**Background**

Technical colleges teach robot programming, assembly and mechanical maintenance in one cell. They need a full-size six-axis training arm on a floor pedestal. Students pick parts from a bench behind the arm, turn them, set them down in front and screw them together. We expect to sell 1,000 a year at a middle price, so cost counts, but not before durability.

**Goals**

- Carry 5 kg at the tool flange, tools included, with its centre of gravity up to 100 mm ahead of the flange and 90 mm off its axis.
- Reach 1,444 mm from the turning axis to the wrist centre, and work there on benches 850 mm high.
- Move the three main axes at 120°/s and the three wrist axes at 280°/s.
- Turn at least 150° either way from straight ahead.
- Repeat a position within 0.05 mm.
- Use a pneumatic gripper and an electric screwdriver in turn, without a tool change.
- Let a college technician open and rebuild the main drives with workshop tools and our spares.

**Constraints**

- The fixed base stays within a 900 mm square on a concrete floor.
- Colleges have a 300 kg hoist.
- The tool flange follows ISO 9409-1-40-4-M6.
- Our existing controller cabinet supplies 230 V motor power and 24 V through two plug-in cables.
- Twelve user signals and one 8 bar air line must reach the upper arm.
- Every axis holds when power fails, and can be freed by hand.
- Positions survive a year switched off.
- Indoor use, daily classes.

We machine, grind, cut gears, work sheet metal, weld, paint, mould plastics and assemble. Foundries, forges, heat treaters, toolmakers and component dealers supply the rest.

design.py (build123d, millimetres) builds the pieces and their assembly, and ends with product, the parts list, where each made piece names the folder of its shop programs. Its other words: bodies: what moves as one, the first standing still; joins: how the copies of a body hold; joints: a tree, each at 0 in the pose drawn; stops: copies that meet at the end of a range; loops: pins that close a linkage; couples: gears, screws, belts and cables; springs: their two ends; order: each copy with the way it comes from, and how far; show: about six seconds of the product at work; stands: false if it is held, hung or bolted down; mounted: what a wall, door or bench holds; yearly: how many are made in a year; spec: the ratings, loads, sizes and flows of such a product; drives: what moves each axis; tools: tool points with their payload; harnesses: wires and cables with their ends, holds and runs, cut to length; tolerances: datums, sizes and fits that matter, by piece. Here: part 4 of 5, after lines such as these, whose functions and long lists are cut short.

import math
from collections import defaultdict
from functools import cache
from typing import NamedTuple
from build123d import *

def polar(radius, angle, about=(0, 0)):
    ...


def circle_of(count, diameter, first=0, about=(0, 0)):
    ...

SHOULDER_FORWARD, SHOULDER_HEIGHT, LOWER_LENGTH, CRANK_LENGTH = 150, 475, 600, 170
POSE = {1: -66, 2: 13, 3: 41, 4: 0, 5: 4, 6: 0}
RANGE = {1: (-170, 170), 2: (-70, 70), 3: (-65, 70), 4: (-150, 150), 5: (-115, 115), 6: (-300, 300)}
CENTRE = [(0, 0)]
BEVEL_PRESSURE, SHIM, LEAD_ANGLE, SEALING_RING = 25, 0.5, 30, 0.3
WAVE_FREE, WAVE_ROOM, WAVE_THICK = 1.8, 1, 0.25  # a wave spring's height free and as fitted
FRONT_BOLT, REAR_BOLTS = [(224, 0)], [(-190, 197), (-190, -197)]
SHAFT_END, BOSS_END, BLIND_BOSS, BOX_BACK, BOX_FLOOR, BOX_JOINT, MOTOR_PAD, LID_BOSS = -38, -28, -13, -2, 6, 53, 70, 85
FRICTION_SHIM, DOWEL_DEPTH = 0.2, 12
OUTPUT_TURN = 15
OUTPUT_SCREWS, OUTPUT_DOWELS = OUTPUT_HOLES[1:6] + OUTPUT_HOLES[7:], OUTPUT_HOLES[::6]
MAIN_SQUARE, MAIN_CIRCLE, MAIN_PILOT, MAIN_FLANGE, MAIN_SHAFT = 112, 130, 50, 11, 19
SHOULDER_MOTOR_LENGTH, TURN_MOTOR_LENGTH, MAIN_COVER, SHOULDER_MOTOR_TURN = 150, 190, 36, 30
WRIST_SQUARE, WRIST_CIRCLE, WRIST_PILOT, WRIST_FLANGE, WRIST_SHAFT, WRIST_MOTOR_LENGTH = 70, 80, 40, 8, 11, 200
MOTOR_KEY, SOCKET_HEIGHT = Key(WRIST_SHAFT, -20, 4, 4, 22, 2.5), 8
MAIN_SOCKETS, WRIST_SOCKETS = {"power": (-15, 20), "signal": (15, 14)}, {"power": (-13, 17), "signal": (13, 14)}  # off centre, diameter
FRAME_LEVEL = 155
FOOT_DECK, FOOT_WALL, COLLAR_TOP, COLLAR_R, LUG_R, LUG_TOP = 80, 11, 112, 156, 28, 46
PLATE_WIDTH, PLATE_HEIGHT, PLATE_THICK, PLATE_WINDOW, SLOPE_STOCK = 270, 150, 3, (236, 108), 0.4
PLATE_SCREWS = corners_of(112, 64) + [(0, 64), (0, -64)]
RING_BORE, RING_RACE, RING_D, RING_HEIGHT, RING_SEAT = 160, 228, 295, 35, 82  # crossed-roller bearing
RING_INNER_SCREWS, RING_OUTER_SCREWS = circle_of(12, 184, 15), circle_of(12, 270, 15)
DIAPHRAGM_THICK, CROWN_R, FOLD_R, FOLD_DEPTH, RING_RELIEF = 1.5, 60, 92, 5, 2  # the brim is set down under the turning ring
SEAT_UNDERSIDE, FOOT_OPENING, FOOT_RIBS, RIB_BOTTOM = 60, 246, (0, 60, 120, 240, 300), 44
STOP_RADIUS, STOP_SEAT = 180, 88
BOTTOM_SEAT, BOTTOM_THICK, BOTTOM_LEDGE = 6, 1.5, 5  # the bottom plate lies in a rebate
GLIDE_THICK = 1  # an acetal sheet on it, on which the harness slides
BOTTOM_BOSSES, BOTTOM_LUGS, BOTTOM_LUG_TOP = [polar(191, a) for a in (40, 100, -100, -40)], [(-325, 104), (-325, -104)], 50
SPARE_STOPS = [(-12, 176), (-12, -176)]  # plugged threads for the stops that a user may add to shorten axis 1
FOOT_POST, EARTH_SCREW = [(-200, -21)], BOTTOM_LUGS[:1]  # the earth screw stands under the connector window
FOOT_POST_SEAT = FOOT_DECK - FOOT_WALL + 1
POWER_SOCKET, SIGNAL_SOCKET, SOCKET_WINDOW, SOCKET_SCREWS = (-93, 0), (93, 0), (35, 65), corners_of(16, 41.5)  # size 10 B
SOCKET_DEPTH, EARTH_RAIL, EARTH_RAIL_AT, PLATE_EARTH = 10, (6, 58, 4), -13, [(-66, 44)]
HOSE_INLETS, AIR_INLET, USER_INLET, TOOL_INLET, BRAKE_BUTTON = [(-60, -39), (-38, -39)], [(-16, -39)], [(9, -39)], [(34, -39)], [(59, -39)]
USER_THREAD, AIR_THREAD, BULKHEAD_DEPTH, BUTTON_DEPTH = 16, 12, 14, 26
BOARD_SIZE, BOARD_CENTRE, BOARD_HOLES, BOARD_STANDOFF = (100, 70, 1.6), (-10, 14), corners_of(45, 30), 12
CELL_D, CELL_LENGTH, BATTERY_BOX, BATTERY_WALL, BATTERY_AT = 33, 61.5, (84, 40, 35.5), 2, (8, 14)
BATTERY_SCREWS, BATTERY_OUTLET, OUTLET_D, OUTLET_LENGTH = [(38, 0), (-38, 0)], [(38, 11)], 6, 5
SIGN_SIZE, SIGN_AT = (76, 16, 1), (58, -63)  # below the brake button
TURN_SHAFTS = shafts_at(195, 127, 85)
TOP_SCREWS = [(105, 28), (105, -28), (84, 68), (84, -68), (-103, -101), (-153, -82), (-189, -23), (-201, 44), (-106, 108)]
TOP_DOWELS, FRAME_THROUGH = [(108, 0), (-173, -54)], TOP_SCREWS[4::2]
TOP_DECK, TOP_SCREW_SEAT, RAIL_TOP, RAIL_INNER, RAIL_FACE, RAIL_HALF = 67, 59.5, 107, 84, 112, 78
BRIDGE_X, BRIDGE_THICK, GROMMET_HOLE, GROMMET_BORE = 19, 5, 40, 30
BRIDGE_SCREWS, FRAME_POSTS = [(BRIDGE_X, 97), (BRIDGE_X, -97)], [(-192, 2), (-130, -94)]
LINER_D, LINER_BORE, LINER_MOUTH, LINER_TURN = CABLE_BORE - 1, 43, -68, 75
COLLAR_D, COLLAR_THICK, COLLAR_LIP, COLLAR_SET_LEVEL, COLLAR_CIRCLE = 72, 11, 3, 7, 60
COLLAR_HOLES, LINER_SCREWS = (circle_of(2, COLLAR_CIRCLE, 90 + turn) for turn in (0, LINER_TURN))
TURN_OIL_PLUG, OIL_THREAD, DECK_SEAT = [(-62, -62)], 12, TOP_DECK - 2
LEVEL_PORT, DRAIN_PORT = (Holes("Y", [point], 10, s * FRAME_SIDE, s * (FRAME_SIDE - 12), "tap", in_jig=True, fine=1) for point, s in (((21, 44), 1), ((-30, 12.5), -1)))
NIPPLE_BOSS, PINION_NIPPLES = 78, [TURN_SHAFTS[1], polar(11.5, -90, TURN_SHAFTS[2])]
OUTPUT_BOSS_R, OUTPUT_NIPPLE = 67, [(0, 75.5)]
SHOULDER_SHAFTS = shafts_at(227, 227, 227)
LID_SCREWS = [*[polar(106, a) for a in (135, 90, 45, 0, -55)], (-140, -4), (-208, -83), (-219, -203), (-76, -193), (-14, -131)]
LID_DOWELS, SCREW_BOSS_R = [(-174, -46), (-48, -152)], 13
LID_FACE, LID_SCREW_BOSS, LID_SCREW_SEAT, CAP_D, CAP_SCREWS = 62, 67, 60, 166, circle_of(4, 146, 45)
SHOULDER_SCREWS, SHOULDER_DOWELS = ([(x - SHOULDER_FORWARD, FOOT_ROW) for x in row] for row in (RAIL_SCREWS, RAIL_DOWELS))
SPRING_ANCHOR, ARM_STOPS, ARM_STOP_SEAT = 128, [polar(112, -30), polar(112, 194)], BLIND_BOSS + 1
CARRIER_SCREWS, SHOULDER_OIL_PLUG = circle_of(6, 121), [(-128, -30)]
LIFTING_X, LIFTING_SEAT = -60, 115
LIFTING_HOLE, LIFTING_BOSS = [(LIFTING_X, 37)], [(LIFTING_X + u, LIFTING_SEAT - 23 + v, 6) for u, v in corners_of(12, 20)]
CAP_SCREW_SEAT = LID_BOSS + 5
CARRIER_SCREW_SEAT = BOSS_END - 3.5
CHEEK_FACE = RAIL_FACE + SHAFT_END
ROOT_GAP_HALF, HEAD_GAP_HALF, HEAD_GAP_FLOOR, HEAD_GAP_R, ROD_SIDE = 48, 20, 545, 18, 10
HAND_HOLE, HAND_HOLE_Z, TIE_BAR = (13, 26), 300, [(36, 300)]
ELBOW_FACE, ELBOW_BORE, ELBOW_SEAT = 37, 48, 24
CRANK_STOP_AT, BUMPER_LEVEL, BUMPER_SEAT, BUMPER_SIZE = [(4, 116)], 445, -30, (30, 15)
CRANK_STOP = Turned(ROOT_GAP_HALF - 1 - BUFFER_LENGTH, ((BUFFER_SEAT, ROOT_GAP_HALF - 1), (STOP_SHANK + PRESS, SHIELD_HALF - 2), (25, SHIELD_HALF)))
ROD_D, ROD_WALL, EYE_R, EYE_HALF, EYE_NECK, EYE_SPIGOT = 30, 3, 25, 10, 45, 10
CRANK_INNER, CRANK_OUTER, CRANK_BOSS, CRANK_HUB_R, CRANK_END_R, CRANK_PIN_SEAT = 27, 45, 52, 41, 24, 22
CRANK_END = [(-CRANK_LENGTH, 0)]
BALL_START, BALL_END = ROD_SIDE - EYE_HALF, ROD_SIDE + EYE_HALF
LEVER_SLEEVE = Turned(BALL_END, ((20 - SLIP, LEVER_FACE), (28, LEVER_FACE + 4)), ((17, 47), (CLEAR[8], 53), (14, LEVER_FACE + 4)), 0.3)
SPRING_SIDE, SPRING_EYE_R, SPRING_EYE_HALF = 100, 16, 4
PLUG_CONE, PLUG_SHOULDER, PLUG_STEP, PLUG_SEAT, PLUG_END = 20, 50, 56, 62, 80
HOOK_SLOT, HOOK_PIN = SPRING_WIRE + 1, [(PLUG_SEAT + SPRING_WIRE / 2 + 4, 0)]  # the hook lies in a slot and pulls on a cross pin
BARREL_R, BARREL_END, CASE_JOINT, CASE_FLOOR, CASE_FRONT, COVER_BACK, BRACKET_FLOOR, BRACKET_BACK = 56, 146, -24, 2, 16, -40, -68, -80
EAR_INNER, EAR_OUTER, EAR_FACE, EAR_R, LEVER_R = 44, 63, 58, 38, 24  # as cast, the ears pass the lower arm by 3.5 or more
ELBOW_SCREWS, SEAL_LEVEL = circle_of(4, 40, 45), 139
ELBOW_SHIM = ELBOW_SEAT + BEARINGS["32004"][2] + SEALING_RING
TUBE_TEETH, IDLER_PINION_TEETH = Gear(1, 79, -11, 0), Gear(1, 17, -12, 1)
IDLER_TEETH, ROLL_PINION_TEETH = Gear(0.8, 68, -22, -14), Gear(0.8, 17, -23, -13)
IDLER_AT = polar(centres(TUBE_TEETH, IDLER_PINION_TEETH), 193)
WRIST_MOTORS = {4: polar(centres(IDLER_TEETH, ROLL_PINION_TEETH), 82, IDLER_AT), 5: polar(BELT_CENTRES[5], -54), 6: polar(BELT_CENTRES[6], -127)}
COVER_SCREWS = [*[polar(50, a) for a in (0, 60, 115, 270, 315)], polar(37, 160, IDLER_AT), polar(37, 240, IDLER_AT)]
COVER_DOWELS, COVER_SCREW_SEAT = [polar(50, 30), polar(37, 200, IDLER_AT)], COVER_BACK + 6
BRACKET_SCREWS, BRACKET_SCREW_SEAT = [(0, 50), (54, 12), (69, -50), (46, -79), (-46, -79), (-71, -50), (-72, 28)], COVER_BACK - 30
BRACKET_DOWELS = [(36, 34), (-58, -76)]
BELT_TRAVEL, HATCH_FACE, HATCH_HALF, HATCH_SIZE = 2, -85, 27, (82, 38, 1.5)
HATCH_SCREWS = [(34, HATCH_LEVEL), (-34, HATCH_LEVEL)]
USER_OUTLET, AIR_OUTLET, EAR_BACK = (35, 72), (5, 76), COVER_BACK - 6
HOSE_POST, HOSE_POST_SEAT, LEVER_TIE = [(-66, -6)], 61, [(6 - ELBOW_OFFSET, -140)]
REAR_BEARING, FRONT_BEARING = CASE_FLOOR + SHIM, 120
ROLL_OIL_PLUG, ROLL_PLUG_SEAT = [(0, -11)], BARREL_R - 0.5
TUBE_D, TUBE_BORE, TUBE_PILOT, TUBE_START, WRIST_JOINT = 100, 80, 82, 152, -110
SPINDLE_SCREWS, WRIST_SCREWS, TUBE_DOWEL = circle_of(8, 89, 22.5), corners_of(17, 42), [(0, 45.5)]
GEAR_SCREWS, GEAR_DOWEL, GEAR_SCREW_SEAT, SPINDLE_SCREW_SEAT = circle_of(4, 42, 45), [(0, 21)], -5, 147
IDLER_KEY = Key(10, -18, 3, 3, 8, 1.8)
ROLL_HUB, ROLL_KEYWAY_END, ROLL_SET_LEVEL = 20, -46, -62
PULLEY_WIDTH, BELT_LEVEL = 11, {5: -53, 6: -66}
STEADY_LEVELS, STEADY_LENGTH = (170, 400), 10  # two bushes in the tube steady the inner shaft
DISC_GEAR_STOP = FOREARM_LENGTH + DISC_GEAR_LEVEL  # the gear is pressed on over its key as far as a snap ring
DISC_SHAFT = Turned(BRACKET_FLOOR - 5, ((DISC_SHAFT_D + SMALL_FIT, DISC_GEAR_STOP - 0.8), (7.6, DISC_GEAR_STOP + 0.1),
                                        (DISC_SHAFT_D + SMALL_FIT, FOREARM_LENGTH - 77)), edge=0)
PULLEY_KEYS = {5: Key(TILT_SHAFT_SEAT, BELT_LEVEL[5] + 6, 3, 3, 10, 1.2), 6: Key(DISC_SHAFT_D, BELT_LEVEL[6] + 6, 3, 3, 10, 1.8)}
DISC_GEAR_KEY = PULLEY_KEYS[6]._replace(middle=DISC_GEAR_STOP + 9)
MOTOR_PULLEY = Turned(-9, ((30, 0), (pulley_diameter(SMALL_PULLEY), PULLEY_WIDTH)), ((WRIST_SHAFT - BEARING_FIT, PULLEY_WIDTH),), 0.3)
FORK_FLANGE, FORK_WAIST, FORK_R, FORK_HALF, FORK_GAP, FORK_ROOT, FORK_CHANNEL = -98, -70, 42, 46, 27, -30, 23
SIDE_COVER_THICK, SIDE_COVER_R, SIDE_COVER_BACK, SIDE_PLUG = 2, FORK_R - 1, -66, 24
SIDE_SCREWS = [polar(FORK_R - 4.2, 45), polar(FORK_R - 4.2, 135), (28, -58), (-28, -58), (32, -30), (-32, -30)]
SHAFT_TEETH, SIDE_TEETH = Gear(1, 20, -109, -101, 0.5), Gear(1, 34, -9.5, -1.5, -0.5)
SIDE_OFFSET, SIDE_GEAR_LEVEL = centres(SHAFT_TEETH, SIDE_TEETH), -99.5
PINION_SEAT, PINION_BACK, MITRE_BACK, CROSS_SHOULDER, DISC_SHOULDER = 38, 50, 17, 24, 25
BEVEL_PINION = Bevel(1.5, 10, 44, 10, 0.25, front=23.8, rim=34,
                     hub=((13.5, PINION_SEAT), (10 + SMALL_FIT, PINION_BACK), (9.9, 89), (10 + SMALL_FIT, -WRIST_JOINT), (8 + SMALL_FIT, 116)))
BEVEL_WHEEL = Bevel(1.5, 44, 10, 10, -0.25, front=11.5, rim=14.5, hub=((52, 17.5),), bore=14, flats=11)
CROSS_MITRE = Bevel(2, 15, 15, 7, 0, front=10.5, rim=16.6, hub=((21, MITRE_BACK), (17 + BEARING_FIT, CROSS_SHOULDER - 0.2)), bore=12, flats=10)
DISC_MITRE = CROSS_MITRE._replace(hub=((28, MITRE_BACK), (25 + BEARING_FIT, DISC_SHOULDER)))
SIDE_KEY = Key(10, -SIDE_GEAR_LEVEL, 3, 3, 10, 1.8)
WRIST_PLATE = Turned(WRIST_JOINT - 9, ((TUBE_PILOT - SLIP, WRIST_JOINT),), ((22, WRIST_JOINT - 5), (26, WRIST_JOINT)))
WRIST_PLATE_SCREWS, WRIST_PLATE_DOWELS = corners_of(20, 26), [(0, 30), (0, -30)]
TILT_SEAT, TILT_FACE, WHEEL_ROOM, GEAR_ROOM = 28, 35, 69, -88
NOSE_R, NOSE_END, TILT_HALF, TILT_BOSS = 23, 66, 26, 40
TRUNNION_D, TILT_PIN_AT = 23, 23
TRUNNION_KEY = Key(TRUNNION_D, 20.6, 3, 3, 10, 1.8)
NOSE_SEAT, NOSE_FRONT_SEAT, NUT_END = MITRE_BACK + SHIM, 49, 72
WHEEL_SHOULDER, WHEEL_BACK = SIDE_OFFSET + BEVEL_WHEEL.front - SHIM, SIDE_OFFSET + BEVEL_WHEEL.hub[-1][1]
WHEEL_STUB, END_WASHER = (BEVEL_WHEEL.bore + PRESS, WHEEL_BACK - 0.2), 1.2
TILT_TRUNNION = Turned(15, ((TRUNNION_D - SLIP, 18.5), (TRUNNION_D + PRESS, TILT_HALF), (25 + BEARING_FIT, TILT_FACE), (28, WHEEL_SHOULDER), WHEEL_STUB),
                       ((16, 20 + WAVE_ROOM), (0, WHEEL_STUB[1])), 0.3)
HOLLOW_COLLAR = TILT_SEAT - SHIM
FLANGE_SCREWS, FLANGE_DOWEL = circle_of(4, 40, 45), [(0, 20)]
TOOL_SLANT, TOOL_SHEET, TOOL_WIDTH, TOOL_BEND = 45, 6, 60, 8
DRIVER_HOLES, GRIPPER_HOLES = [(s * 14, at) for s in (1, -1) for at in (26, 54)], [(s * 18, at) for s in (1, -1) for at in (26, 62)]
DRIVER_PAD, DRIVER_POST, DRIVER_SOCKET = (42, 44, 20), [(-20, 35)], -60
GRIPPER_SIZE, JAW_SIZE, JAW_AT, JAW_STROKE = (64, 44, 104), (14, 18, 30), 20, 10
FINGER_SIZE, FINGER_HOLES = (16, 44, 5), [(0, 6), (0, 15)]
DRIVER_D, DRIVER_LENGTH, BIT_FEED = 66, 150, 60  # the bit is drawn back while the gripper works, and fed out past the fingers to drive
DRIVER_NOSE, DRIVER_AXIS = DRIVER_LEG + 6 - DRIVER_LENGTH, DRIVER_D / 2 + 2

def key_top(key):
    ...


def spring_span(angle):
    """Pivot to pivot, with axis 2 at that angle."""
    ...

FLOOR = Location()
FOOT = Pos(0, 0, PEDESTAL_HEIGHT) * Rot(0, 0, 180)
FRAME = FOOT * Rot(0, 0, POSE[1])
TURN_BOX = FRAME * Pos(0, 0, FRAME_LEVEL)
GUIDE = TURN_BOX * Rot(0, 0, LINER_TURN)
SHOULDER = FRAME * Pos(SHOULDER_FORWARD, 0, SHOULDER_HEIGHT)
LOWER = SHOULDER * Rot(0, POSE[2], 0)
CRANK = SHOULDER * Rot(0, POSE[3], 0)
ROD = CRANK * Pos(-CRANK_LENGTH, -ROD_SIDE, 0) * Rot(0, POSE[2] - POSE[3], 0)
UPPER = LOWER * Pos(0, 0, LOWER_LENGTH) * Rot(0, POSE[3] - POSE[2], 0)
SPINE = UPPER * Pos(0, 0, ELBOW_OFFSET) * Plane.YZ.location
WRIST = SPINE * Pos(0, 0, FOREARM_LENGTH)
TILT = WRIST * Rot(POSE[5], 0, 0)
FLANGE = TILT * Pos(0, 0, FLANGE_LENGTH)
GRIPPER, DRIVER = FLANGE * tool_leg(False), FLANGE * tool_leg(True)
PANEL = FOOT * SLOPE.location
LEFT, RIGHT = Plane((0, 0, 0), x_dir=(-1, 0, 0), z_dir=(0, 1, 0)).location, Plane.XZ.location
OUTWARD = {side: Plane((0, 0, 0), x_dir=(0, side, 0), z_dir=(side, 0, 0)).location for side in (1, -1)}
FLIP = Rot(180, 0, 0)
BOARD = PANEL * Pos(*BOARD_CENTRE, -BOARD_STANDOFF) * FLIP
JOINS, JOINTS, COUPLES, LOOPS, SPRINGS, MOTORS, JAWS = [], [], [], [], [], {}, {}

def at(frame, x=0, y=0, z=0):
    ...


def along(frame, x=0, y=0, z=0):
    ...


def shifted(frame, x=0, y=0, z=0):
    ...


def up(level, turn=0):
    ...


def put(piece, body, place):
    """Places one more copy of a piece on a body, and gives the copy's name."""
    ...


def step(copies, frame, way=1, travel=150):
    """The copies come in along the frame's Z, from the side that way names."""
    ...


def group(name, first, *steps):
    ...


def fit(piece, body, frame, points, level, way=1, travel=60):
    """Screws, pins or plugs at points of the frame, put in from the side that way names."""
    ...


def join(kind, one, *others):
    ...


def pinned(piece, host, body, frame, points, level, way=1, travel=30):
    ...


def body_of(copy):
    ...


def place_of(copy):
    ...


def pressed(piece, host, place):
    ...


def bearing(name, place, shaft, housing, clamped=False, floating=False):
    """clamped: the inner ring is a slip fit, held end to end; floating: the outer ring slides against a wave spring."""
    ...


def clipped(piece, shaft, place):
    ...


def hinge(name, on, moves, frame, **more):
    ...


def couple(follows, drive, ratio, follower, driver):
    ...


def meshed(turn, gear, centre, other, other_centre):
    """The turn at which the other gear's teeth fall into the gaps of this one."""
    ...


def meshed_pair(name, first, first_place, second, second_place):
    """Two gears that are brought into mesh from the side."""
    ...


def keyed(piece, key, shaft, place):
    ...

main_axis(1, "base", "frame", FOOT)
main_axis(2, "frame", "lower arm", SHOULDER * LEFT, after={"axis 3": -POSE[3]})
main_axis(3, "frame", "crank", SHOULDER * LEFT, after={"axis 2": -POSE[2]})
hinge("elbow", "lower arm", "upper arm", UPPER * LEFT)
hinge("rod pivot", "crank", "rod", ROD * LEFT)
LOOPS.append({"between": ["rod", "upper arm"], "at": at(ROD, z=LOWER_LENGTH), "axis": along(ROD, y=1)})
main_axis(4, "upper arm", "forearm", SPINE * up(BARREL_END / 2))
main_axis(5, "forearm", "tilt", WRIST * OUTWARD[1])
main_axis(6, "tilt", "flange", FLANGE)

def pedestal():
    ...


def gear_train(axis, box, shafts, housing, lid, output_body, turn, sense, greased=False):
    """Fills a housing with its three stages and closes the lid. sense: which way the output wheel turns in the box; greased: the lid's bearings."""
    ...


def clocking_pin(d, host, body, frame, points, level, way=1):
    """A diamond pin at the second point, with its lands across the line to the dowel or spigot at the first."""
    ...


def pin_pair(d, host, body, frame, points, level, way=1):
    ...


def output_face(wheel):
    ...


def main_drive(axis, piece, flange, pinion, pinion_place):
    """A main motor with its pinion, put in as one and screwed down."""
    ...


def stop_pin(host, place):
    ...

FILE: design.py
def connector_panel():
    plate, inside = put("Connector plate", "base", PANEL), PANEL * FLIP
    sign = put("Brake sign", "base", PANEL * Pos(*SIGN_AT, PLATE_THICK))
    join("glue", plate, sign)
    steps = []
    for piece, centre in (("Power socket", POWER_SOCKET), ("Signal socket", SIGNAL_SOCKET)):
        socket = PANEL * Pos(*centre)
        steps += [fit(piece, "base", socket, CENTRE, PLATE_THICK), fit("Screw M4x12", "base", socket, SOCKET_SCREWS, PLATE_THICK + 4),
                  fit("Nut M4", "base", socket, SOCKET_SCREWS, 0, -1)]
    steps += [fit("Screw M4x12", "base", PANEL, PLATE_EARTH, PLATE_THICK), fit("Nut M4", "base", PANEL, PLATE_EARTH, 0, -1),
              fit("Nut M4", "base", PANEL, PLATE_EARTH, -4.2, -1)]
    for piece, nut, points in (("User socket", "Socket nut", USER_INLET), ("Tool socket", "Socket nut", TOOL_INLET), ("Brake button", "Button nut", BRAKE_BUTTON),
                               ("Air union", "Union nut", AIR_INLET), ("Hose union", "Union nut", HOSE_INLETS)):
        steps += [fit(piece, "base", PANEL, points, PLATE_THICK), fit(nut, "base", PANEL, points, 0, -1)]
    battery = PANEL * Pos(*BATTERY_AT, PLATE_THICK)
    return group("connector panel", plate, *steps, step(sign, PANEL),
                 step(put("Battery box", "base", battery), PANEL), fit("Screw M3x8", "base", battery, BATTERY_SCREWS, -PLATE_THICK, -1),
                 step(put("Battery", "base", battery * up(BATTERY_WALL + CELL_D / 2) * OUTWARD[1]), PANEL), fit("Battery lid", "base", battery, CENTRE, BATTERY_BOX[2]),
                 fit("Screw M3x8", "base", battery, BATTERY_SCREWS, BATTERY_BOX[2] + BATTERY_WALL),
                 fit("Board spacer", "base", BOARD, BOARD_HOLES, -BOARD_STANDOFF), fit("Screw M3x8", "base", BOARD, BOARD_HOLES, -BOARD_STANDOFF - PLATE_THICK, -1),
                 step(put("Measuring board", "base", BOARD), inside), fit("Screw M3x6", "base", BOARD, BOARD_HOLES, BOARD_SIZE[2]))


def base():
    """The turning frame, and the steps that make it into axis 1 on its foot."""
    frame, top, foot = put("Turning frame", "frame", TURN_BOX), put("Frame top", "frame", TURN_BOX), put("Foot", "base", FOOT)
    train, wheel, pinion = gear_train(1, TURN_BOX, TURN_SHAFTS, frame, top, "base", -POSE[1], -1, greased=True)
    ring = [put("Main bearing inner", "frame", FRAME * up(RING_SEAT)), put("Main bearing outer", "base", FOOT * up(RING_SEAT))]
    crown = FRAME_LEVEL + SHAFT_END - DIAPHRAGM_THICK
    return [frame, *pin_pair(8, frame, "frame", TURN_BOX, TOP_DOWELS, BOX_JOINT - DOWEL_DEPTH), *train,
            fit("Screw M10x25", "frame", TURN_BOX, TOP_SCREWS, TOP_SCREW_SEAT), fit("Breather plug", "frame", TURN_BOX, TURN_OIL_PLUG, DECK_SEAT),
            *(fit("Taper plug", "frame", TURN_BOX * RIGHT, port.points, -port.start - way, way) for port, way in ((LEVEL_PORT, -1), (DRAIN_PORT, 1))),
            fit("Grease nipple", "frame", TURN_BOX, PINION_NIPPLES, NIPPLE_BOSS + 0.5),
            fit("Grease nipple", "frame", TURN_BOX * OUTWARD[1], OUTPUT_NIPPLE, OUTPUT_BOSS_R + 0.5, travel=20),
            step(ring, FOOT, -1), fit("Screw M10x40", "frame", FRAME, RING_INNER_SCREWS, RING_SEAT + 12, -1),
            *output_face(wheel),
            step(put("Diaphragm", "base", FOOT * up(crown, 2 * OUTPUT_TURN) * FLIP), FOOT, -1), step(put("Clamp ring", "base", FOOT * up(crown)), FOOT, -1),
            fit("Screw M8x140", "base", FOOT, OUTPUT_SCREWS, FRAME_LEVEL + LID_BOSS, travel=170),
            group("foot", foot, *stop_pin(foot, FOOT * Pos(STOP_RADIUS, 0, STOP_SEAT)), fit("Screw M12x16", "base", FOOT, SPARE_STOPS, STOP_SEAT),
                  fit("Tie post", "base", FOOT, FOOT_POST, FOOT_POST_SEAT, -1), fit("Screw M6x12", "base", FOOT, EARTH_SCREW, BOTTOM_LUG_TOP + 1, travel=150)),
            step("@foot", FOOT, -1), fit("Screw M10x40", "base", FOOT, RING_OUTER_SCREWS, SEAT_UNDERSIDE, -1),
            *main_drive(1, "Turn motor", TURN_BOX * Pos(*TURN_SHAFTS[3], MOTOR_PAD), *pinion),
            fit("Tie post", "frame", TURN_BOX, FRAME_POSTS, DECK_SEAT), *cable_guide()]


def liner_collar(mouth):
    return [step(put("Liner collar", "frame", mouth), mouth, -1, 40),
            *(fit("Set screw M4x8", "frame", mouth * OUTWARD[side], [(0, COLLAR_SET_LEVEL)], LINER_BORE / 2 + 8.2, travel=25) for side in (1, -1))]


def cable_guide():
    lower, upper = GUIDE * up(LINER_MOUTH), GUIDE * up(RAIL_TOP) * FLIP
    return [group("cable guide", put("Cable liner", "frame", GUIDE), *liner_collar(lower), fit("Tie post", "frame", lower, COLLAR_HOLES[:1], 0, -1)),
            step("@cable guide", TURN_BOX, -1, 280), *liner_collar(upper), fit("Cable bridge", "frame", TURN_BOX, CENTRE, RAIL_TOP),
            fit("Screw M6x16", "frame", TURN_BOX, BRIDGE_SCREWS + LINER_SCREWS, RAIL_TOP + BRIDGE_THICK), fit("Grommet", "frame", TURN_BOX, CENTRE, RAIL_TOP)]


def shoulder_box(axis):
    """One shoulder gearbox: how it is built on the bench, and how it is fastened and completed on the frame."""
    hand, side, facing, output = ("Left", -1, LEFT, "lower arm") if axis == 2 else ("Right", 1, RIGHT, "crank")
    box, turn = SHOULDER * facing * up(RAIL_FACE), -side * POSE[axis]

    def handed(points):
        return [(side * x, y) for x, y in points]

    housing, lid, shafts = put(f"{hand} housing", "frame", box), put(f"{hand} lid", "frame", box), handed(SHOULDER_SHAFTS)
    train, wheel, pinion = gear_train(axis, box, shafts, housing, lid, output, turn, -side)
    bench = [*pin_pair(8, housing, "frame", box, handed(LID_DOWELS), BOX_JOINT - DOWEL_DEPTH), *train,
             fit("Screw M8x20", "frame", box, handed(LID_SCREWS), LID_SCREW_SEAT), fit("Oil plug", "frame", box, handed(SHOULDER_OIL_PLUG), LID_FACE - 1),
             *pin_pair(10, housing, "frame", box, handed(SHOULDER_DOWELS), DOWEL_DEPTH, -1), *output_face(wheel),
             fit("Screw M12x16", "frame", box * RIGHT, handed(LIFTING_HOLE), -LIFTING_SEAT, -1),
             *(item for point in handed(ARM_STOPS) for item in stop_pin(housing, box * Pos(*point, ARM_STOP_SEAT) * FLIP))]
    if axis == 3:
        bench += [step(put("Bearing carrier", "frame", box), box, -1), fit("Screw M5x12", "frame", box, CARRIER_SCREWS, CARRIER_SCREW_SEAT, -1)]
    flange = box * Pos(*shafts[3]) * up(MOTOR_PAD, 90 - side * (90 - SHOULDER_MOTOR_TURN))
    built = [group(f"gearbox {axis}", housing, *bench), step(f"@gearbox {axis}", box),
             fit("Screw M12x75", "frame", box, handed(SHOULDER_SCREWS), BOX_JOINT, travel=110)]
    completed = [fit("Screw M8x140", output, box * up(0, turn), OUTPUT_SCREWS, LID_BOSS, travel=170),
                 fit("Shoulder cap", "frame", box, CENTRE, 0), fit("Screw M5x12", "frame", box, CAP_SCREWS, CAP_SCREW_SEAT),
                 *main_drive(axis, "Shoulder motor", flange, *pinion)]
    return built, completed


def eye_place(frame, level, way, side=1):
    return frame * Plane((0, 0, level), x_dir=(0, 0, way), z_dir=(0, side, 0)).location


def shoulder():
    arm, crank = put("Lower arm", "lower arm", LOWER), put("Crank", "crank", CRANK * RIGHT)
    (left_built, left_completed), (right_built, right_completed) = shoulder_box(2), shoulder_box(3)
    cheek, crank_end = LOWER * RIGHT, CRANK * RIGHT * Pos(*CRANK_END[0])
    support = bearing("6819", cheek * up(CHEEK_FACE - 13), "Bearing carrier-1", arm)
    crank_stop = pressed("Crank stop", arm, cheek * Pos(*CRANK_STOP_AT[0]))
    buffer = pressed("Buffer", crank_stop, cheek * Pos(*CRANK_STOP_AT[0], CRANK_STOP.start))
    return [*left_built,
            group("lower arm", arm, step(support, cheek), pinned("Tie bar", arm, "lower arm", cheek, TIE_BAR, -45, travel=120), step(crank_stop, cheek, 1, 60),
                  {"put": [buffer], "path": [shifted(LOWER, y=30), shifted(LOWER, x=-120)]},
                  fit("Bumper", "lower arm", LOWER * OUTWARD[1], [(-ROD_SIDE, BUMPER_LEVEL)], BUMPER_SEAT, -1)),
            step("@lower arm", cheek), *left_completed,
            group("crank", crank, step(pressed("Crank pin", crank, crank_end), crank_end, -1), fit("Washer 9x28", "crank", crank_end, CENTRE, CRANK_BOSS),
                  fit("Screw M8x20", "crank", crank_end, CENTRE, CRANK_BOSS + 3)),
            {"put": ["@crank"], "path": [shifted(CRANK, y=32), shifted(LOWER, x=-260)]}, *right_built, *right_completed]


def end_screw(shaft, place, level, way):
    """A screw and washer that draw a gear against the shoulder of its shaft."""
    return [fit("Washer 5x15", body_of(shaft), place, CENTRE, level, way), fit("Button screw M5x10", body_of(shaft), place, CENTRE, level + way * END_WASHER, way)]


def wheel_on(shaft, wheel, side):
    return [fit("Shim 19", body_of(shaft), side, CENTRE, WHEEL_SHOULDER), step(wheel, side), *end_screw(shaft, side, WHEEL_BACK, 1)]


def wrist():
    fork, housing, plate = put("Wrist fork", "forearm", WRIST), put("Tilt housing", "tilt", TILT), put("Wrist plate", "forearm", WRIST)
    cross_turn = 90
    tilt_side, hollow_side = TILT * OUTWARD[1] * up(0, -90), TILT * OUTWARD[-1]
    disc_side = hollow_side * up(0, cross_turn)
    trunnion, hollow = pressed("Tilt trunnion", housing, tilt_side), put("Hollow trunnion", "tilt", hollow_side)
    cross_shaft, disc = put("Cross shaft", "cross shaft", disc_side), put("Tool disc", "flange", TILT)
    cross_gear, disc_gear = pressed("Cross mitre", cross_shaft, disc_side), pressed("Disc mitre", disc, TILT)
    wheels = {5: pressed("Bevel wheel", trunnion, tilt_side * up(SIDE_OFFSET)), 6: pressed("Bevel wheel", cross_shaft, disc_side * up(SIDE_OFFSET))}
    hinge("cross shaft", "tilt", "cross shaft", disc_side * up(20))
    couple("cross shaft", "axis 6", -1, cross_gear, disc_gear)
    bevel_ratio, steps = BEVEL_WHEEL.teeth / BEVEL_PINION.teeth, []
    for axis, side, drive, wheel_turn, name in ((6, -1, "cross shaft", cross_turn - POSE[5], "Disc shaft"), (5, 1, "axis 5", POSE[5], "Tilt shaft")):
        short, long, centre = f"bevel shaft {axis}", f"long shaft {axis}", (side * SIDE_OFFSET, 0)
        turn = 90 - side * 90 + bevel_ratio * (wheel_turn + 90) + 180 / BEVEL_PINION.teeth
        place, long_turn = WRIST * Pos(*centre) * up(0, turn), meshed(turn, SIDE_TEETH, centre, SHAFT_TEETH, (0, 0))
        pinion, long_shaft = put("Bevel pinion", short, place * FLIP), put(name, long, SPINE * up(0, long_turn))
        side_gear = pressed("Side gear", pinion, place * up(SIDE_GEAR_LEVEL) * (FLIP if axis == 6 else FLOOR))
        long_gear = pressed(f"{name} gear", long_shaft, WRIST * up(0, long_turn))
        if axis == 6:
            fittings = [step(clipped("Snap ring 8", long_shaft, SPINE * up(DISC_GEAR_STOP) * FLIP), SPINE),
                        keyed("Key 3x3x10", DISC_GEAR_KEY, long_shaft, place_of(long_shaft)), step(long_gear, WRIST),
                        step(bearing("688", WRIST * up(-82), long_shaft, fork), WRIST)]
        else:
            fittings = [step(long_gear, WRIST), step(bearing("6803", WRIST * up(WRIST_JOINT - 5), long_gear, plate), WRIST, -1, 800),
                        *(step(pressed("Steady bush", long_shaft, SPINE * up(level)), SPINE, way, 260) for level, way in zip(STEADY_LEVELS, (-1, 1)))]
        hinge(short, "forearm", short, place * up(-75))
        hinge(long, "forearm", long, WRIST * up(WRIST_JOINT))
        couple(short, drive, bevel_ratio, pinion, wheels[axis])
        couple(long, short, -SIDE_TEETH.teeth / SHAFT_TEETH.teeth, long_gear, side_gear)
        steps += [fit("Shim 26", "forearm", place, CENTRE, SHIM - PINION_SEAT, -1, 120),
                  group(short, pinion, step(bearing("3000", place * up(-PINION_BACK), pinion, fork), place, -1), step(put("Pinion spacer", short, place * FLIP), place, -1),
                        step(put("Pinion nut", "forearm", place * FLIP), place, -1), keyed("Key 3x3x10", SIDE_KEY, pinion, place * FLIP), step(side_gear, place, -1),
                        step(bearing("698", WRIST * Pos(*centre, WRIST_JOINT - 6), pinion, plate), place, -1)),
                  step(f"@{short}", place, -1, 120 if axis == 6 else 800), group(long, long_shaft, *fittings), step(f"@{long}", WRIST, -1, 800)]
    nose_nut = put("Nose nut", "tilt", TILT)
    nose = [pinned("Dowel 6x12", disc, "flange", FLANGE, FLANGE_DOWEL, -7),
            group("nose nut", nose_nut, step(pressed("Disc seal", nose_nut, TILT * up(NUT_END - 0.5) * FLIP), TILT)), step("@nose nut", TILT, -1),
            step(bearing("6805", TILT * up(NOSE_FRONT_SEAT), disc, housing), TILT, -1), step(put("Bearing sleeve", "tilt", TILT), TILT, -1),
            group("disc mitre", bearing("6805", TILT * up(NOSE_SEAT), disc_gear, housing), fit("Shim 28", "flange", TILT, CENTRE, NOSE_SEAT, -1),
                  fit("Shim 37", "tilt", TILT, CENTRE, NOSE_SEAT, -1), step(disc_gear, TILT, -1)),
            step("@disc mitre", TILT, -1), *end_screw(disc, TILT, DISC_MITRE.front, -1)]
    covers = [item for side in OUTWARD.values() for item in (fit("Side cover", "forearm", WRIST * side, CENTRE, FORK_HALF),
                                                             fit("Screw M3x8", "forearm", WRIST * side, SIDE_SCREWS, FORK_HALF + SIDE_COVER_THICK),
                                                             fit("Cover plug", "forearm", WRIST * side, CENTRE, FORK_HALF))]
    for k in (1, 2):
        join("snap", f"Side cover-{k}", f"Cover plug-{k}")
    return group("wrist", fork, *steps,
                 *pin_pair(4, fork, "forearm", WRIST, WRIST_PLATE_DOWELS, WRIST_JOINT + 7, -1),
                 clocking_pin(4, fork, "forearm", WRIST, CENTRE + TUBE_DOWEL, WRIST_JOINT + 7, -1),
                 step(plate, WRIST, -1, 800), fit("Screw M4x16", "forearm", WRIST, WRIST_PLATE_SCREWS, WRIST_PLATE.start, -1), step(housing, TILT),
                 group("tilt trunnion", trunnion, step(bearing("F6805", tilt_side * up(TILT_SEAT), trunnion, fork), tilt_side, -1),
                       keyed("Key 3x3x10", TRUNNION_KEY, trunnion, tilt_side), *wheel_on(trunnion, wheels[5], tilt_side)),
                 step("@tilt trunnion", tilt_side), pinned("Spring pin 3x40", housing, "tilt", TILT * RIGHT, [(TILT_PIN_AT, 0)], -TILT_BOSS / 2, travel=70),
                 fit("Wave spring 16", "tilt", tilt_side, CENTRE, TILT_TRUNNION.inside[0][1], -1, 90),
                 group("hollow trunnion", hollow, fit("Shim 30", "tilt", hollow_side, CENTRE, CROSS_SHOULDER + SHIM, -1),
                       step(bearing("6903", disc_side * up(MITRE_BACK), cross_gear, hollow), disc_side, -1), step(cross_shaft, disc_side), step(cross_gear, disc_side, -1),
                       step(clipped("Snap ring 12", cross_shaft, disc_side * up(CROSS_MITRE.front) * FLIP), disc_side, -1),
                       step(bearing("688", tilt_side * up(TILT_TRUNNION.start), cross_shaft, trunnion, floating=True), tilt_side)),
                 step("@hollow trunnion", disc_side), fit("Shim 28", "tilt", hollow_side, CENTRE, HOLLOW_COLLAR),
                 step(bearing("F6805", hollow_side * up(TILT_SEAT), hollow, fork), hollow_side), fit("Trunnion nut", "tilt", hollow_side, CENTRE, 0),
                 *wheel_on(cross_shaft, wheels[6], disc_side), group("tool disc", disc, *nose), step("@tool disc", TILT), *covers)


def locked(piece, body, place, level, key):
    """A set screw that bears on a key."""
    return fit(piece, body, place * up(level) * Plane.YZ.location, CENTRE, key_top(key) + int(piece.split("x")[1]), travel=40)


def wrist_drive(axis, turn, piece, level, screw, set_level):
    """A wrist motor with the pinion or pulley on its shaft."""
    centre, body = SPINE * Pos(*WRIST_MOTORS[axis]), f"rotor {axis}"
    flange, shaft = centre * up(BRACKET_BACK) * FLIP, centre * up(0, turn)
    kind = "Disc" if axis == 6 else "Wrist"  # motor 6 has a weaker brake, which spares the mitre gears
    motor, rotor = put(f"{kind} motor", "upper arm", flange), put(f"{kind} rotor", body, shaft * up(BRACKET_BACK) * FLIP)
    wheel = pressed(piece, rotor, shaft * up(level))
    MOTORS[axis] = (motor, rotor, flange)
    hinge(body, "upper arm", body, centre * up(BRACKET_BACK))
    return wheel, [group(f"motor {axis}", [motor, rotor], keyed("Key 4x4x22", MOTOR_KEY, rotor, place_of(rotor)), step(wheel, shaft),
                         locked(screw, body, shaft, level + set_level, MOTOR_KEY)),
                   step(f"@motor {axis}", flange, 1, 280), fit("Screw M5x16", "upper arm", flange, circle_of(4, WRIST_CIRCLE, 45), WRIST_FLANGE, travel=230)]

def upper_arm():
    housing, cover, bracket = (put(piece, "upper arm", SPINE) for piece in ("Upper arm", "Gear cover", "Motor bracket"))
    spindle, forearm, tube_gear = (put(piece, "forearm", SPINE) for piece in ("Forearm spindle", "Forearm tube", "Tube gear"))
    idler_turn = meshed(0, TUBE_TEETH, (0, 0), IDLER_PINION_TEETH, IDLER_AT)
    idler = SPINE * Pos(*IDLER_AT) * up(0, idler_turn)
    idler_pinion = put("Idler pinion", "idler", idler)
    idler_wheel = pressed("Idler wheel", idler_pinion, idler)
    wrist_unit = wrist()
    roll_turn = meshed(idler_turn, IDLER_TEETH, IDLER_AT, ROLL_PINION_TEETH, WRIST_MOTORS[4])
    pinion, motors = wrist_drive(4, roll_turn, "Roll pinion", 0, "Set screw M4x4", ROLL_SET_LEVEL)
    hinge("idler", "upper arm", "idler", idler)
    couple("idler", "axis 4", -TUBE_TEETH.teeth / IDLER_PINION_TEETH.teeth, idler_pinion, tube_gear)
    couple("rotor 4", "idler", -IDLER_TEETH.teeth / ROLL_PINION_TEETH.teeth, pinion, idler_wheel)
    belts = []
    for axis, name, belt_piece in ((5, "Tilt", "Belt"), (6, "Disc", "Short belt")):
        level, (x, y), shaft = BELT_LEVEL[axis], WRIST_MOTORS[axis], f"{name} shaft-1"
        place = place_of(shaft) * up(level)
        large = pressed(f"{name} pulley", shaft, place)
        loop = put(belt_piece, "upper arm", SPINE * up(level + 1, math.degrees(math.atan2(y, x))))
        small, motor = wrist_drive(axis, 0, "Motor pulley", level, "Set screw M4x8", MOTOR_PULLEY.start / 2)
        COUPLES.append({"follows": f"rotor {axis}", "drive": f"long shaft {axis}", "between": [small, large], "belt": loop})
        belts += [keyed("Key 3x3x10", PULLEY_KEYS[axis], shaft, place_of(shaft)), step(large, SPINE, -1),
                  locked("Set screw M4x8", f"long shaft {axis}", place, PULLEY_WIDTH / 2, PULLEY_KEYS[axis]), step(loop, SPINE, -1)]
        motors += motor
    return group("upper arm", housing,
                 group("forearm", spindle, clocking_pin(4, spindle, "forearm", SPINE, CENTRE + TUBE_DOWEL, SPINDLE_SCREW_SEAT), step(forearm, SPINE),
                       fit("Screw M5x16", "forearm", SPINE, SPINDLE_SCREWS, SPINDLE_SCREW_SEAT, -1),
                       step(pressed("Forearm seal", housing, SPINE * up(SEAL_LEVEL) * FLIP), SPINE, -1),
                       step(bearing("71813", SPINE * up(FRONT_BEARING), spindle, housing), SPINE, -1)),
                 step("@forearm", SPINE), step(bearing("71811", SPINE * up(REAR_BEARING), spindle, housing), SPINE, -1),
                 fit("Shim 60", "forearm", SPINE, CENTRE, REAR_BEARING, -1),
                 step(bearing("688", SPINE * Pos(*WRIST_MOTORS[4], CASE_FLOOR), pinion, housing), SPINE, -1),
                 clocking_pin(4, spindle, "forearm", SPINE, CENTRE + GEAR_DOWEL, CASE_FLOOR + 6, -1),
                 group("idler", idler_pinion, keyed("Key 3x3x8", IDLER_KEY, idler_pinion, idler), step(idler_wheel, idler, -1),
                       step(bearing("688", idler * up(CASE_FLOOR), idler_pinion, housing), idler),
                       step(bearing("688", idler * up(CASE_JOINT - 5), idler_pinion, cover), idler, -1)),
                 meshed_pair("roll gears", tube_gear, SPINE, "@idler", idler), step("@roll gears", SPINE, -1),
                 fit("Screw M5x16", "forearm", SPINE, GEAR_SCREWS, GEAR_SCREW_SEAT, -1), step(pressed("Shaft seal", tube_gear, SPINE * up(-2) * FLIP), SPINE, -1),
                 *pin_pair(4, housing, "upper arm", SPINE, COVER_DOWELS, CASE_JOINT + 6, -1),
                 group("gear cover", cover, step(pressed("Shaft seal", cover, SPINE * up(COVER_BACK + 8)), SPINE),
                       step(bearing("6902", SPINE * up(COVER_BACK), "Tilt shaft-1", cover, clamped=True), SPINE, -1),
                       step(pressed("Pinion seal", cover, SPINE * Pos(*WRIST_MOTORS[4], COVER_BACK)), SPINE, -1),
                       *pin_pair(4, cover, "upper arm", SPINE, BRACKET_DOWELS, COVER_BACK + 6, -1)),
                 step("@gear cover", SPINE, -1, 200), fit("Screw M5x20", "upper arm", SPINE, COVER_SCREWS, COVER_SCREW_SEAT, -1),
                 wrist_unit, step("@wrist", SPINE, 1, 720), fit("Screw M5x25", "forearm", WRIST, WRIST_SCREWS, FORK_FLANGE),
                 # Both long shafts are located in the wrist, and float at this end on wave springs as the forearm warms
                 fit("Wave spring 19", "long shaft 5", SPINE, CENTRE, COVER_BACK, -1), *belts,
                 group("motor bracket", bracket, fit("Wave spring 16", "upper arm", SPINE, CENTRE, DISC_SHAFT.start - WAVE_ROOM),
                       step(bearing("688", SPINE * up(DISC_SHAFT.start), "Disc shaft-1", bracket, floating=True), SPINE),
                       *(item for piece, nut, point in (("User socket", "Socket nut", USER_OUTLET), ("Air union", "Union nut", AIR_OUTLET))
                         for item in (fit(piece, "upper arm", SPINE, [point], COVER_BACK), fit(nut, "upper arm", SPINE, [point], EAR_BACK, -1)))),
                 step("@motor bracket", SPINE, -1, 200), fit("Screw M5x40", "upper arm", SPINE, BRACKET_SCREWS, BRACKET_SCREW_SEAT, -1), *motors,
                 fit("Belt hatch", "upper arm", SPINE * RIGHT, CENTRE, -HATCH_FACE, travel=20),
                 fit("Button screw M4x8", "upper arm", SPINE * RIGHT, HATCH_SCREWS, HATCH_SIZE[2] - HATCH_FACE),
                 fit("Oil plug", "upper arm", SPINE * LEFT, ROLL_OIL_PLUG, ROLL_PLUG_SEAT))


def elbow_and_rod():
    steps, seated = [upper_arm(), step("@upper arm", LOWER, 1, 250)], []
    for facing in (LEFT, RIGHT):
        side = UPPER * facing
        pin, cup = put("Elbow pin", "upper arm", side), pressed("Elbow cup", "Lower arm-1", side)
        seated += [step(cup, side), step(bearing("32004", side * up(ELBOW_SEAT), pin, cup), side),
                   fit("Sealing ring", "upper arm", side, CENTRE, ELBOW_SHIM - SEALING_RING)]
        steps += [fit("Shim 24", "upper arm", side, CENTRE, ELBOW_SHIM), step(pin, side),
                  fit("Screw M5x20", "upper arm", side, ELBOW_SCREWS, EAR_FACE + 6)]
    lever, crank_end = UPPER * RIGHT * Pos(*CRANK_END[0]), CRANK * RIGHT * Pos(*CRANK_END[0])
    rod_tube, lever_pin = put("Rod tube", "rod", ROD * up(EYE_NECK)), put("Lever pin", "upper arm", lever)
    low, high = eye_place(ROD, 0, 1), eye_place(ROD, LOWER_LENGTH, -1)
    low_eye, high_eye = put("Rod eye", "rod", low), put("Rod eye", "rod", high)
    join("weld", rod_tube, low_eye, high_eye)  # TIG all round, in a jig
    return [*seated, *steps,
            group("rod", rod_tube, step(low_eye, ROD, -1), step(high_eye, ROD), step(bearing("GEH17", low * up(-EYE_HALF), "Crank pin-1", low_eye), low),
                  step(bearing("GEH17", high * up(-EYE_HALF), lever_pin, high_eye, clamped=True), high)),
            {"put": ["@rod"], "path": [shifted(ROD, y=22), shifted(CRANK, x=-300)]},
            fit("Washer 6x18", "crank", crank_end, CENTRE, BALL_START, -1, 30), fit("Screw M6x12", "crank", crank_end, CENTRE, BALL_START - 1.6, -1, 30),
            step(lever_pin, lever, -1), fit("Lever sleeve", "upper arm", lever, CENTRE, 0), fit("Screw M8x20", "upper arm", lever, CENTRE, LEVER_SLEEVE.inside[1][1]),
            fit("Tie post", "upper arm", SPINE * OUTWARD[1], HOSE_POST, HOSE_POST_SEAT),
            pinned("Tie pin", "Upper arm-1", "upper arm", SPINE * OUTWARD[1], LEVER_TIE, 10, travel=80)]


def spring_unit(hand, side, facing):
    low_body, high_body, span = f"{hand} spring foot", f"{hand} spring head", spring_span(POSE[2])
    height, reach = polar(LOWER_LENGTH, POSE[2], (-SPRING_ANCHOR, 0))
    unit = SHOULDER * Pos(0, side * SPRING_SIDE, SPRING_ANCHOR) * Rot(0, math.degrees(math.atan2(reach, height)), 0)
    low, high, anchor = eye_place(unit, 0, 1, side), eye_place(unit, span, -1, side), SHOULDER * up(SPRING_ANCHOR) * facing
    low_eye, high_eye = put("Spring eye", low_body, low), put("Spring eye", high_body, high)
    inner, outer = put("Inner sleeve", low_body, unit * up(PLUG_STEP)), put("Outer sleeve", high_body, unit * up(span - PLUG_SHOULDER, 90 - side * 90) * FLIP)
    spring, spacer = put("Balance spring", low_body, unit * up(PLUG_SEAT)), put("Anchor spacer", "frame", anchor)
    join("glue", low_eye, inner)
    join("glue", high_eye, outer)
    hinge(f"{hand} spring pivot", "frame", low_body, low)
    JOINTS.append({"name": f"{hand} spring stroke", "type": "slide", "on": low_body, "moves": high_body, "at": at(unit, z=span / 3), "axis": along(unit, z=1),
                   "range": [math.floor(spring_span(0) - span), math.ceil(spring_span(RANGE[2][1]) - span)]})
    LOOPS.append({"between": [high_body, "upper arm"], "at": at(high), "axis": along(high, z=1)})
    SPRINGS.append({"copy": spring, "from": [low_body, at(unit, z=PLUG_SEAT)], "to": [high_body, at(unit, z=span - PLUG_SEAT)]})
    return [group(f"{hand} spring", low_eye, step(spring, unit, 1, 400), pinned("Dowel 8x40", low_eye, low_body, low, HOOK_PIN, -20, travel=60),
                  step(inner, unit, 1, 400), step(outer, unit, 1, 400), step(high_eye, unit),
                  pinned("Dowel 8x40", high_eye, high_body, high, HOOK_PIN, 20, -1, 60),
                  step(bearing("GE10", low * up(-4.5), spacer, low_eye, clamped=True), low),
                  step(bearing("GE10", high * up(-4.5), "Upper arm-1", high_eye, clamped=True), high)),
            step(spacer, anchor, -1, 30), step(f"@{hand} spring", unit * Plane.YZ.location, 1, 150),
            fit("Screw M10x80", "frame", anchor, CENTRE, RAIL_FACE + BOX_JOINT, travel=120), fit("Screw M10x25", "upper arm", high, CENTRE, 4.5),
            {"put": [put("Nut M10", "frame", low * up(-4.5) * FLIP)], "path": [shifted(low, z=-15), shifted(unit, x=150)]}]


def tool():
    gripper, fingers = put("Gripper", "flange", GRIPPER), []
    for hand, side in (("left", 1), ("right", -1)):
        jaw, body = GRIPPER * Pos(side * JAW_AT, -GRIPPER_SIZE[2], GRIPPER_SIZE[1] / 2) * Rot(0, 90 - side * 90, 0), f"{hand} jaw"
        finger = jaw * Plane((JAW_SIZE[0] / 2, -1, 0), x_dir=(0, 0, 1), z_dir=(1, 0, 0)).location
        JAWS[body] = put("Jaw", body, jaw)
        fingers += [fit("Finger", body, finger, CENTRE, 0), fit("Screw M4x14", body, finger, FINGER_HOLES, FINGER_SIZE[2])]
        JOINTS.append({"name": body, "type": "slide", "on": "flange", "moves": body, "at": at(jaw), "axis": along(jaw, x=-1), "range": [0, JAW_STROKE]})
    quill = DRIVER * Pos(0, DRIVER_NOSE, DRIVER_AXIS) * RIGHT
    driver = [put("Screwdriver", "flange", DRIVER), put("Driver bit", "bit", quill)]
    JOINTS.append({"name": "bit feed", "type": "slide", "on": "flange", "moves": "bit", "at": at(quill, z=70), "axis": along(quill, z=1), "range": [0, BIT_FEED]})
    return [fit("Tool bracket", "flange", FLANGE, CENTRE, 0),
            fit("Screw M6x16", "flange", FLANGE, FLANGE_SCREWS, TOOL_SHEET),
            group("gripper", [gripper, *JAWS.values()], *fingers), step("@gripper", GRIPPER),
            fit("Screw M5x16", "flange", GRIPPER, [(x, -y) for x, y in GRIPPER_HOLES], -TOOL_SHEET, -1, 20),
            step(driver, DRIVER, 1, 60), fit("Screw M5x16", "flange", DRIVER, DRIVER_HOLES, -TOOL_SHEET, -1, 20),
            fit("Tie post", "flange", DRIVER * OUTWARD[1], DRIVER_POST, DRIVER_D / 2)]


# The arm is built and wired on a stand, closed from below, and then set on its pedestal
ORDER = [*pedestal(),
         group("arm", *base(), *shoulder(), *elbow_and_rod(), *spring_unit("left", 1, LEFT), *spring_unit("right", -1, RIGHT), *tool(),
               connector_panel(), step("@connector panel", PANEL), fit("Screw M5x10", "base", PANEL, PLATE_SCREWS, PLATE_THICK),
               fit("Glide sheet", "base", FOOT, CENTRE, BOTTOM_SEAT, -1), fit("Bottom plate", "base", FOOT, CENTRE, BOTTOM_SEAT - GLIDE_THICK, -1),
               fit("Button screw M5x10", "base", FOOT, BOTTOM_BOSSES + BOTTOM_LUGS, BOTTOM_SEAT - GLIDE_THICK - BOTTOM_THICK, -1)),
         step("@arm", FOOT), fit("Washer M16", "base", FOOT, FRONT_BOLT + REAR_BOLTS, LUG_TOP),
         *({"put": [put("Bolt M16x70", "base", FOOT * Pos(x, y, LUG_TOP + 3))], "path": [shifted(FOOT, z=75), shifted(FOOT, 3 * x, 3 * y)]}
           for x, y in FRONT_BOLT + REAR_BOLTS)]


# The controller stands in a cabinet of its own; its two-channel stop chain opens the motor contactors and the brake supply.
# It holds the fuses of all outputs, and the gripper's valve. The two panel sockets have different coding pins.
# Their contacts are crimped and can be drawn out; every other end of the arm's harness is a plug, a push-in union or a ring.
# Nothing but the 230 V and its earth passes the power socket, the power cables and the motors' power plugs.
#   230 V from six drive outputs, power socket: one screened cable each, 4 A (10 peak) to motors 1 to 3, 1.2 A (3 peak) to motors 4 to 6
#   earth, on the power socket's leading contact: its rail has a terminal for each motor's core and screen, the foot and the plate
#   24 V from the brake output, signal socket: through the brake button's rest contact to the measuring board's J7
#   24 V unswitched, signal socket: to J7 while the button is held, which frees all axes to be moved by hand;
#   a 24 V battery of 2 Ah in the cabinet feeds this line when the mains fail
#   thermistor inputs, signal socket: to J7, one loop through the six motors
#   24 V 0.2 A and RS-485 from the axis computer, signal socket: to J8; 3.6 V from the battery to J9
#   resolver, brake (0.6 A main, 0.3 A wrist) and thermistor: one screened cable of twisted pairs from J1 to J6 to each motor's signal plug
#   user lines: twelve signals of 0.5 A and one air line of 8 bar to the motor bracket
#   tool: 24 V 2 A with start and done signals to the screwdriver, and two air lines from the cabinet's valve to the gripper

SERIAL_NETS, BRAKE_NETS = ["+24V", "GND", "RS485_A", "RS485_B"], ["BRAKE_24V", "BRAKE_0V", "PTC0", "PTC6"]
CORE_COLOURS = ["white", "brown", "green", "yellow", "grey", "pink", "blue", "red", "black", "violet", "grey-pink", "red-blue"]

PANEL_LEADS = {**{f"j{axis}": 205 for axis in POSE}, "user_in": 170, "tool_in": 178, "air_in": 202, "open_in": 220, "shut_in": 215}
TAILS = {"power": (90, 71), "signal": (92, 79)}  # free lengths behind an angled plug, and behind the straight ones of motor 4
# Under the liner the harness lies on the glide sheet as a flat spiral, which winds and unwinds with axis 1 like a clock spring
FOOT_LOOP = [*((*polar(150 - 4.5 * k, 40 * k - 125), 22) for k in range(15)), (*polar(69, 110), 26)]
HOSE_RISE = [(-200, -77, 310), (-184, -70, 390), (-104, -40, 520), (-30, -10, 680)]
HOSE_ARCH = [(30, 40, 1010), (-50, 90, 1120), (-57, 100, 1240), (16, 100, 1370), (106, 100, 1470), (181, 100, 1410), (254, 100, 1255)]
HOSE_LOOP = [(305, 170, 930), (400, 200, 840), (610, 180, 825), (820, 120, 840), (1010, 75, 830)]


def signal_nets(axis):
    """The pairs of a motor's signal cable (excitation, sine, cosine, brake, thermistor), and the screen's drain wire."""
    return [f"EXC{axis}", "GND", f"SIN{axis}_A", f"SIN{axis}_B", f"COS{axis}_A", f"COS{axis}_B", *BRAKE_NETS[:2], f"PTC{axis - 1}", f"PTC{axis}", "GND"]


def end_on(copy, by, point, out, **more):
    return {"on": copy, "by": by, "at": at(place_of(copy), *point), "out": along(place_of(copy), *out), **more}


def behind(copy, by, depth, **more):
    return end_on(copy, by, (0, 0, -depth), (0, 0, -1), **more)


def contacts(copy, columns, rows, pitch, aside=0, earths=0):
    """The crimp contacts behind a panel socket, and the terminals of its earth rail."""
    socket, rail = place_of(copy), GridLocations(0, 7, 1, earths).local_locations if earths else []
    pins = {str(k + 1): at(socket * pin, aside, z=-SOCKET_DEPTH) for k, pin in enumerate(GridLocations(pitch, pitch, columns, rows).local_locations)}
    pins |= {f"PE{k + 1}": at(socket * pin, EARTH_RAIL_AT, z=-SOCKET_DEPTH - EARTH_RAIL[2]) for k, pin in enumerate(rail)}
    return behind(copy, "ferrule", SOCKET_DEPTH, pins=pins)


def motor_plug(axis, kind):
    """Power plugs are rated 630 V and have a leading earth pin; signal plugs don't fit their sockets."""
    motor, _, flange = MOTORS[axis]
    plug = "M12 12" if kind == "signal" else "M17 4" if axis <= 3 else "M12 power 4"
    if axis > 3:
        turned = {"exit": along(SPINE, y=-1)} if axis > 4 else {}
        return end_on(motor, plug, (WRIST_SOCKETS[kind][0], 0, WRIST_MOTOR_LENGTH + SOCKET_HEIGHT), (0, 0, 1), keyed="numbered sleeves", **turned)
    level = (TURN_MOTOR_LENGTH if axis == 1 else SHOULDER_MOTOR_LENGTH) - MAIN_COVER / 2
    return end_on(motor, plug, (-MAIN_SQUARE / 2 - SOCKET_HEIGHT, MAIN_SOCKETS[kind][0], level), (-1, 0, 0), exit=along(flange, z=-1), keyed="numbered sleeves")


def fork_at(axis, distance):
    """Where a motor's two cables leave their braid, that far from the plugs."""
    plugs = [motor_plug(axis, kind) for kind in MAIN_SOCKETS]
    out, way = Vector(plugs[0]["out"]), Vector(plugs[0].get("exit", plugs[0]["out"]))
    middle = (Vector(plugs[0]["at"]) + Vector(plugs[1]["at"])) / 2
    return {"at": list(middle + 20 * out + distance * way), "along": list(-way)}


def tie(copy, frame, point, way):
    return {"tie": copy, "at": at(frame, *point), "along": along(frame, *way)}


def led(frame, *points):
    return [at(frame, *point) for point in points]


def power_cable(axis):
    size, d, amps = (0.75, 6.9, 4) if axis <= 3 else (0.5, 6.2, 1.2)
    phases = [[f"{phase}{axis}", str(axis + 6 * k), str(k + 1), colour, amps] for k, (phase, colour) in enumerate(zip("UVW", ("brown", "black", "grey")))]
    return {"kind": f"4x{size} screened robot cable 600 V", "d": d, "from": "power", "to": f"power{axis}",
            "cores": [*phases, ["PE", f"PE{axis + 1}", "4", "green-yellow", 0]]}


def cable(kind, d, start, end, nets, amps):
    return {"kind": kind, "d": d, "from": start, "to": end,
            "cores": [[net, str(k + 1), str(k + 1), CORE_COLOURS[k], load] for k, (net, load) in enumerate(zip(nets, amps))]}


def signal_cable(axis):
    amps = [(0.6 if axis <= 3 else 0.3) if "BRAKE" in net else 0.02 for net in signal_nets(axis)]
    return cable("11x0.14 screened twisted-pair robot cable", 6, f"j{axis}", f"signal{axis}", signal_nets(axis), amps)


def covered(cover, *via):
    return {"via": list(via), "cover": cover}


ARM_HARNESS = {
    "name": "Arm", "after": "Tie post-6",
    "ends": {"power": contacts("Power socket-1", 3, 6, 7, 4, 8), **{f"{kind}{axis}": motor_plug(axis, kind) for axis in POSE for kind in MAIN_SOCKETS},
             **{f"j{axis}": {"board": "Measuring board-1", "ref": f"J{axis}", "keyed": "numbered sleeves"} for axis in POSE},
             **{name: behind(copy, by, BULKHEAD_DEPTH) for name, copy, by in (
                 ("user_out", "User socket-1", "M12 12"), ("user_in", "User socket-2", "M12 12"), ("tool_in", "Tool socket-1", "M12 4"),
                 ("air_out", "Air union-1", "fitting"), ("air_in", "Air union-2", "fitting"), ("open_in", "Hose union-1", "fitting"), ("shut_in", "Hose union-2", "fitting"))},
             "earth": {"on": "Screw M6x12-1", "by": "ring M6", "at": at(FOOT, *EARTH_SCREW[0], BOTTOM_LUG_TOP), "out": along(FOOT, 1, -0.5), "row": along(FOOT, z=1)},
             "plate": {"on": "Screw M4x12-9", "by": "ring M4", "at": at(PANEL, *PLATE_EARTH[0], -3.2), "out": along(PANEL, y=-1), "row": along(PANEL, z=-1)},
             "driver": end_on("Screwdriver-1", "M8 4", (DRIVER_D / 2 + SOCKET_HEIGHT, DRIVER_SOCKET, DRIVER_D / 2 + 2), (1, 0, 0), exit=along(DRIVER, y=-1)),
             **{name: end_on("Gripper-1", "fitting", (GRIPPER_SIZE[0] / 2, y, GRIPPER_SIZE[1] / 2), (1, 0, 0)) for name, y in (("open", -14), ("shut", -34))}},
    "holds": {"foot": tie("Tie post-1", FOOT, (-214, -38, 30), (1, -0.8, 0)), "liner": tie("Tie post-4", GUIDE, (-18, 18, LINER_MOUTH - 39), (0.4, -0.6, 0.7)),
              "bridge": {"by": "Grommet-1", "at": at(TURN_BOX, z=RAIL_TOP + 3), "along": along(FRAME, z=1)},
              "left": tie("Tie post-2", FRAME, (-205, -5, 250), (-0.5, 1, 0)), "right": tie("Tie post-3", FRAME, (-142, -94, 240), (0, -1, 0)),
              "arm": tie("Tie bar-1", LOWER, (22, 10, 300), (0, 0, 1)), "lever": tie("Tie pin-1", UPPER, (-140, 22, 20), (-1, 0, 0)),
              "riser": tie("Tie post-3", FRAME, (-130, -83, 262), (-1, 0, 0.3)), "clip": tie("Tie post-5", SPINE, (104, -73, -14), (0.2, -1, 1)),
              "tool": tie("Tie post-6", DRIVER, (72, -26, 47.5), (0, -1, -0.5)), "rod": tie("Rod tube-1", ROD, (-20.5, 0, 320), (0, 0, 1)),
              **{f"m{axis}": fork_at(axis, 95) for axis in POSE}},
    "runs": [covered("ties", "power", 235, "foot"), *([end, length, "foot"] for end, length in PANEL_LEADS.items()),
             ["power", 140, "earth"], ["power", 80, "plate"],
             covered("braid", "foot", 1420, *led(FOOT, *FOOT_LOOP), "liner", 226, at(GUIDE, z=LINER_MOUTH + 20), "bridge"),
             covered("braid", "bridge", 315, *led(FRAME, (-25, -5, 330), (-90, -35, 320), (-155, -50, 262)), "left"),
             covered("braid", "left", 105, "m1"),
             covered("braid", "left", 310, *led(FRAME, (-222, 90, 250), (-170, 165, 255)), "m2"),
             covered("braid", "bridge", 275, *led(FRAME, (-25, 0, 320), (-80, -5, 300), (-130, -40, 245)), "right", 150, "m3"),
             covered("braid", "bridge", 625, *led(FRAME, (35, 26, 350), (130, 24, 480)), *led(LOWER, (10, 20, 180)), "arm"),
             covered("braid", "arm", 480, *led(LOWER, (10, 0, 480), (0, 0, 545), (-20, 0, 595)), *led(UPPER, (-80, 12, 10)), "lever"),
             covered("braid", "lever", 425, *led(SPINE, (10, -120, -300), (-25, -60, -430)), "m4"),
             covered("braid", "lever", 220, *led(SPINE, (25, -102, -178), (32, -165, -255)), "m5"),
             covered("braid", "lever", 235, *led(SPINE, (19, -102, -178), (-5, -165, -255)), "m6"),
             *([f"m{axis}", TAILS[kind][axis == 4], f"{kind}{axis}"] for axis in POSE for kind in MAIN_SOCKETS),
             *(["lever", 620, *led(SPINE, (x, -100, -310), (x, -10, -380), (x, 75, -300)), end] for end, x in (("user_out", 5), ("air_out", -2))),
             covered("red sleeve", "bridge", 230, *led(FRAME, (-15, -25, 315), (-60, -70, 275)), "riser"),
             covered("red conduit 10", "riser", 800, *led(FRAME, *HOSE_RISE), "rod", 1100, *led(FRAME, *HOSE_ARCH), "clip", 1240, *led(FRAME, *HOSE_LOOP), "tool"),
             ["tool", 185, *led(DRIVER, (76, -85, -8), (66, -125, 12)), "driver"],
             *(["tool", length, *led(DRIVER, (85, -75, -10)), end] for end, length in (("open", 165), ("shut", 175)))],
    "wires": [["PE", "power.PE1", "earth.1", "1.5 mm2 green-yellow"], ["PE", "power.PE8", "plate.1", "1.5 mm2 green-yellow"]],
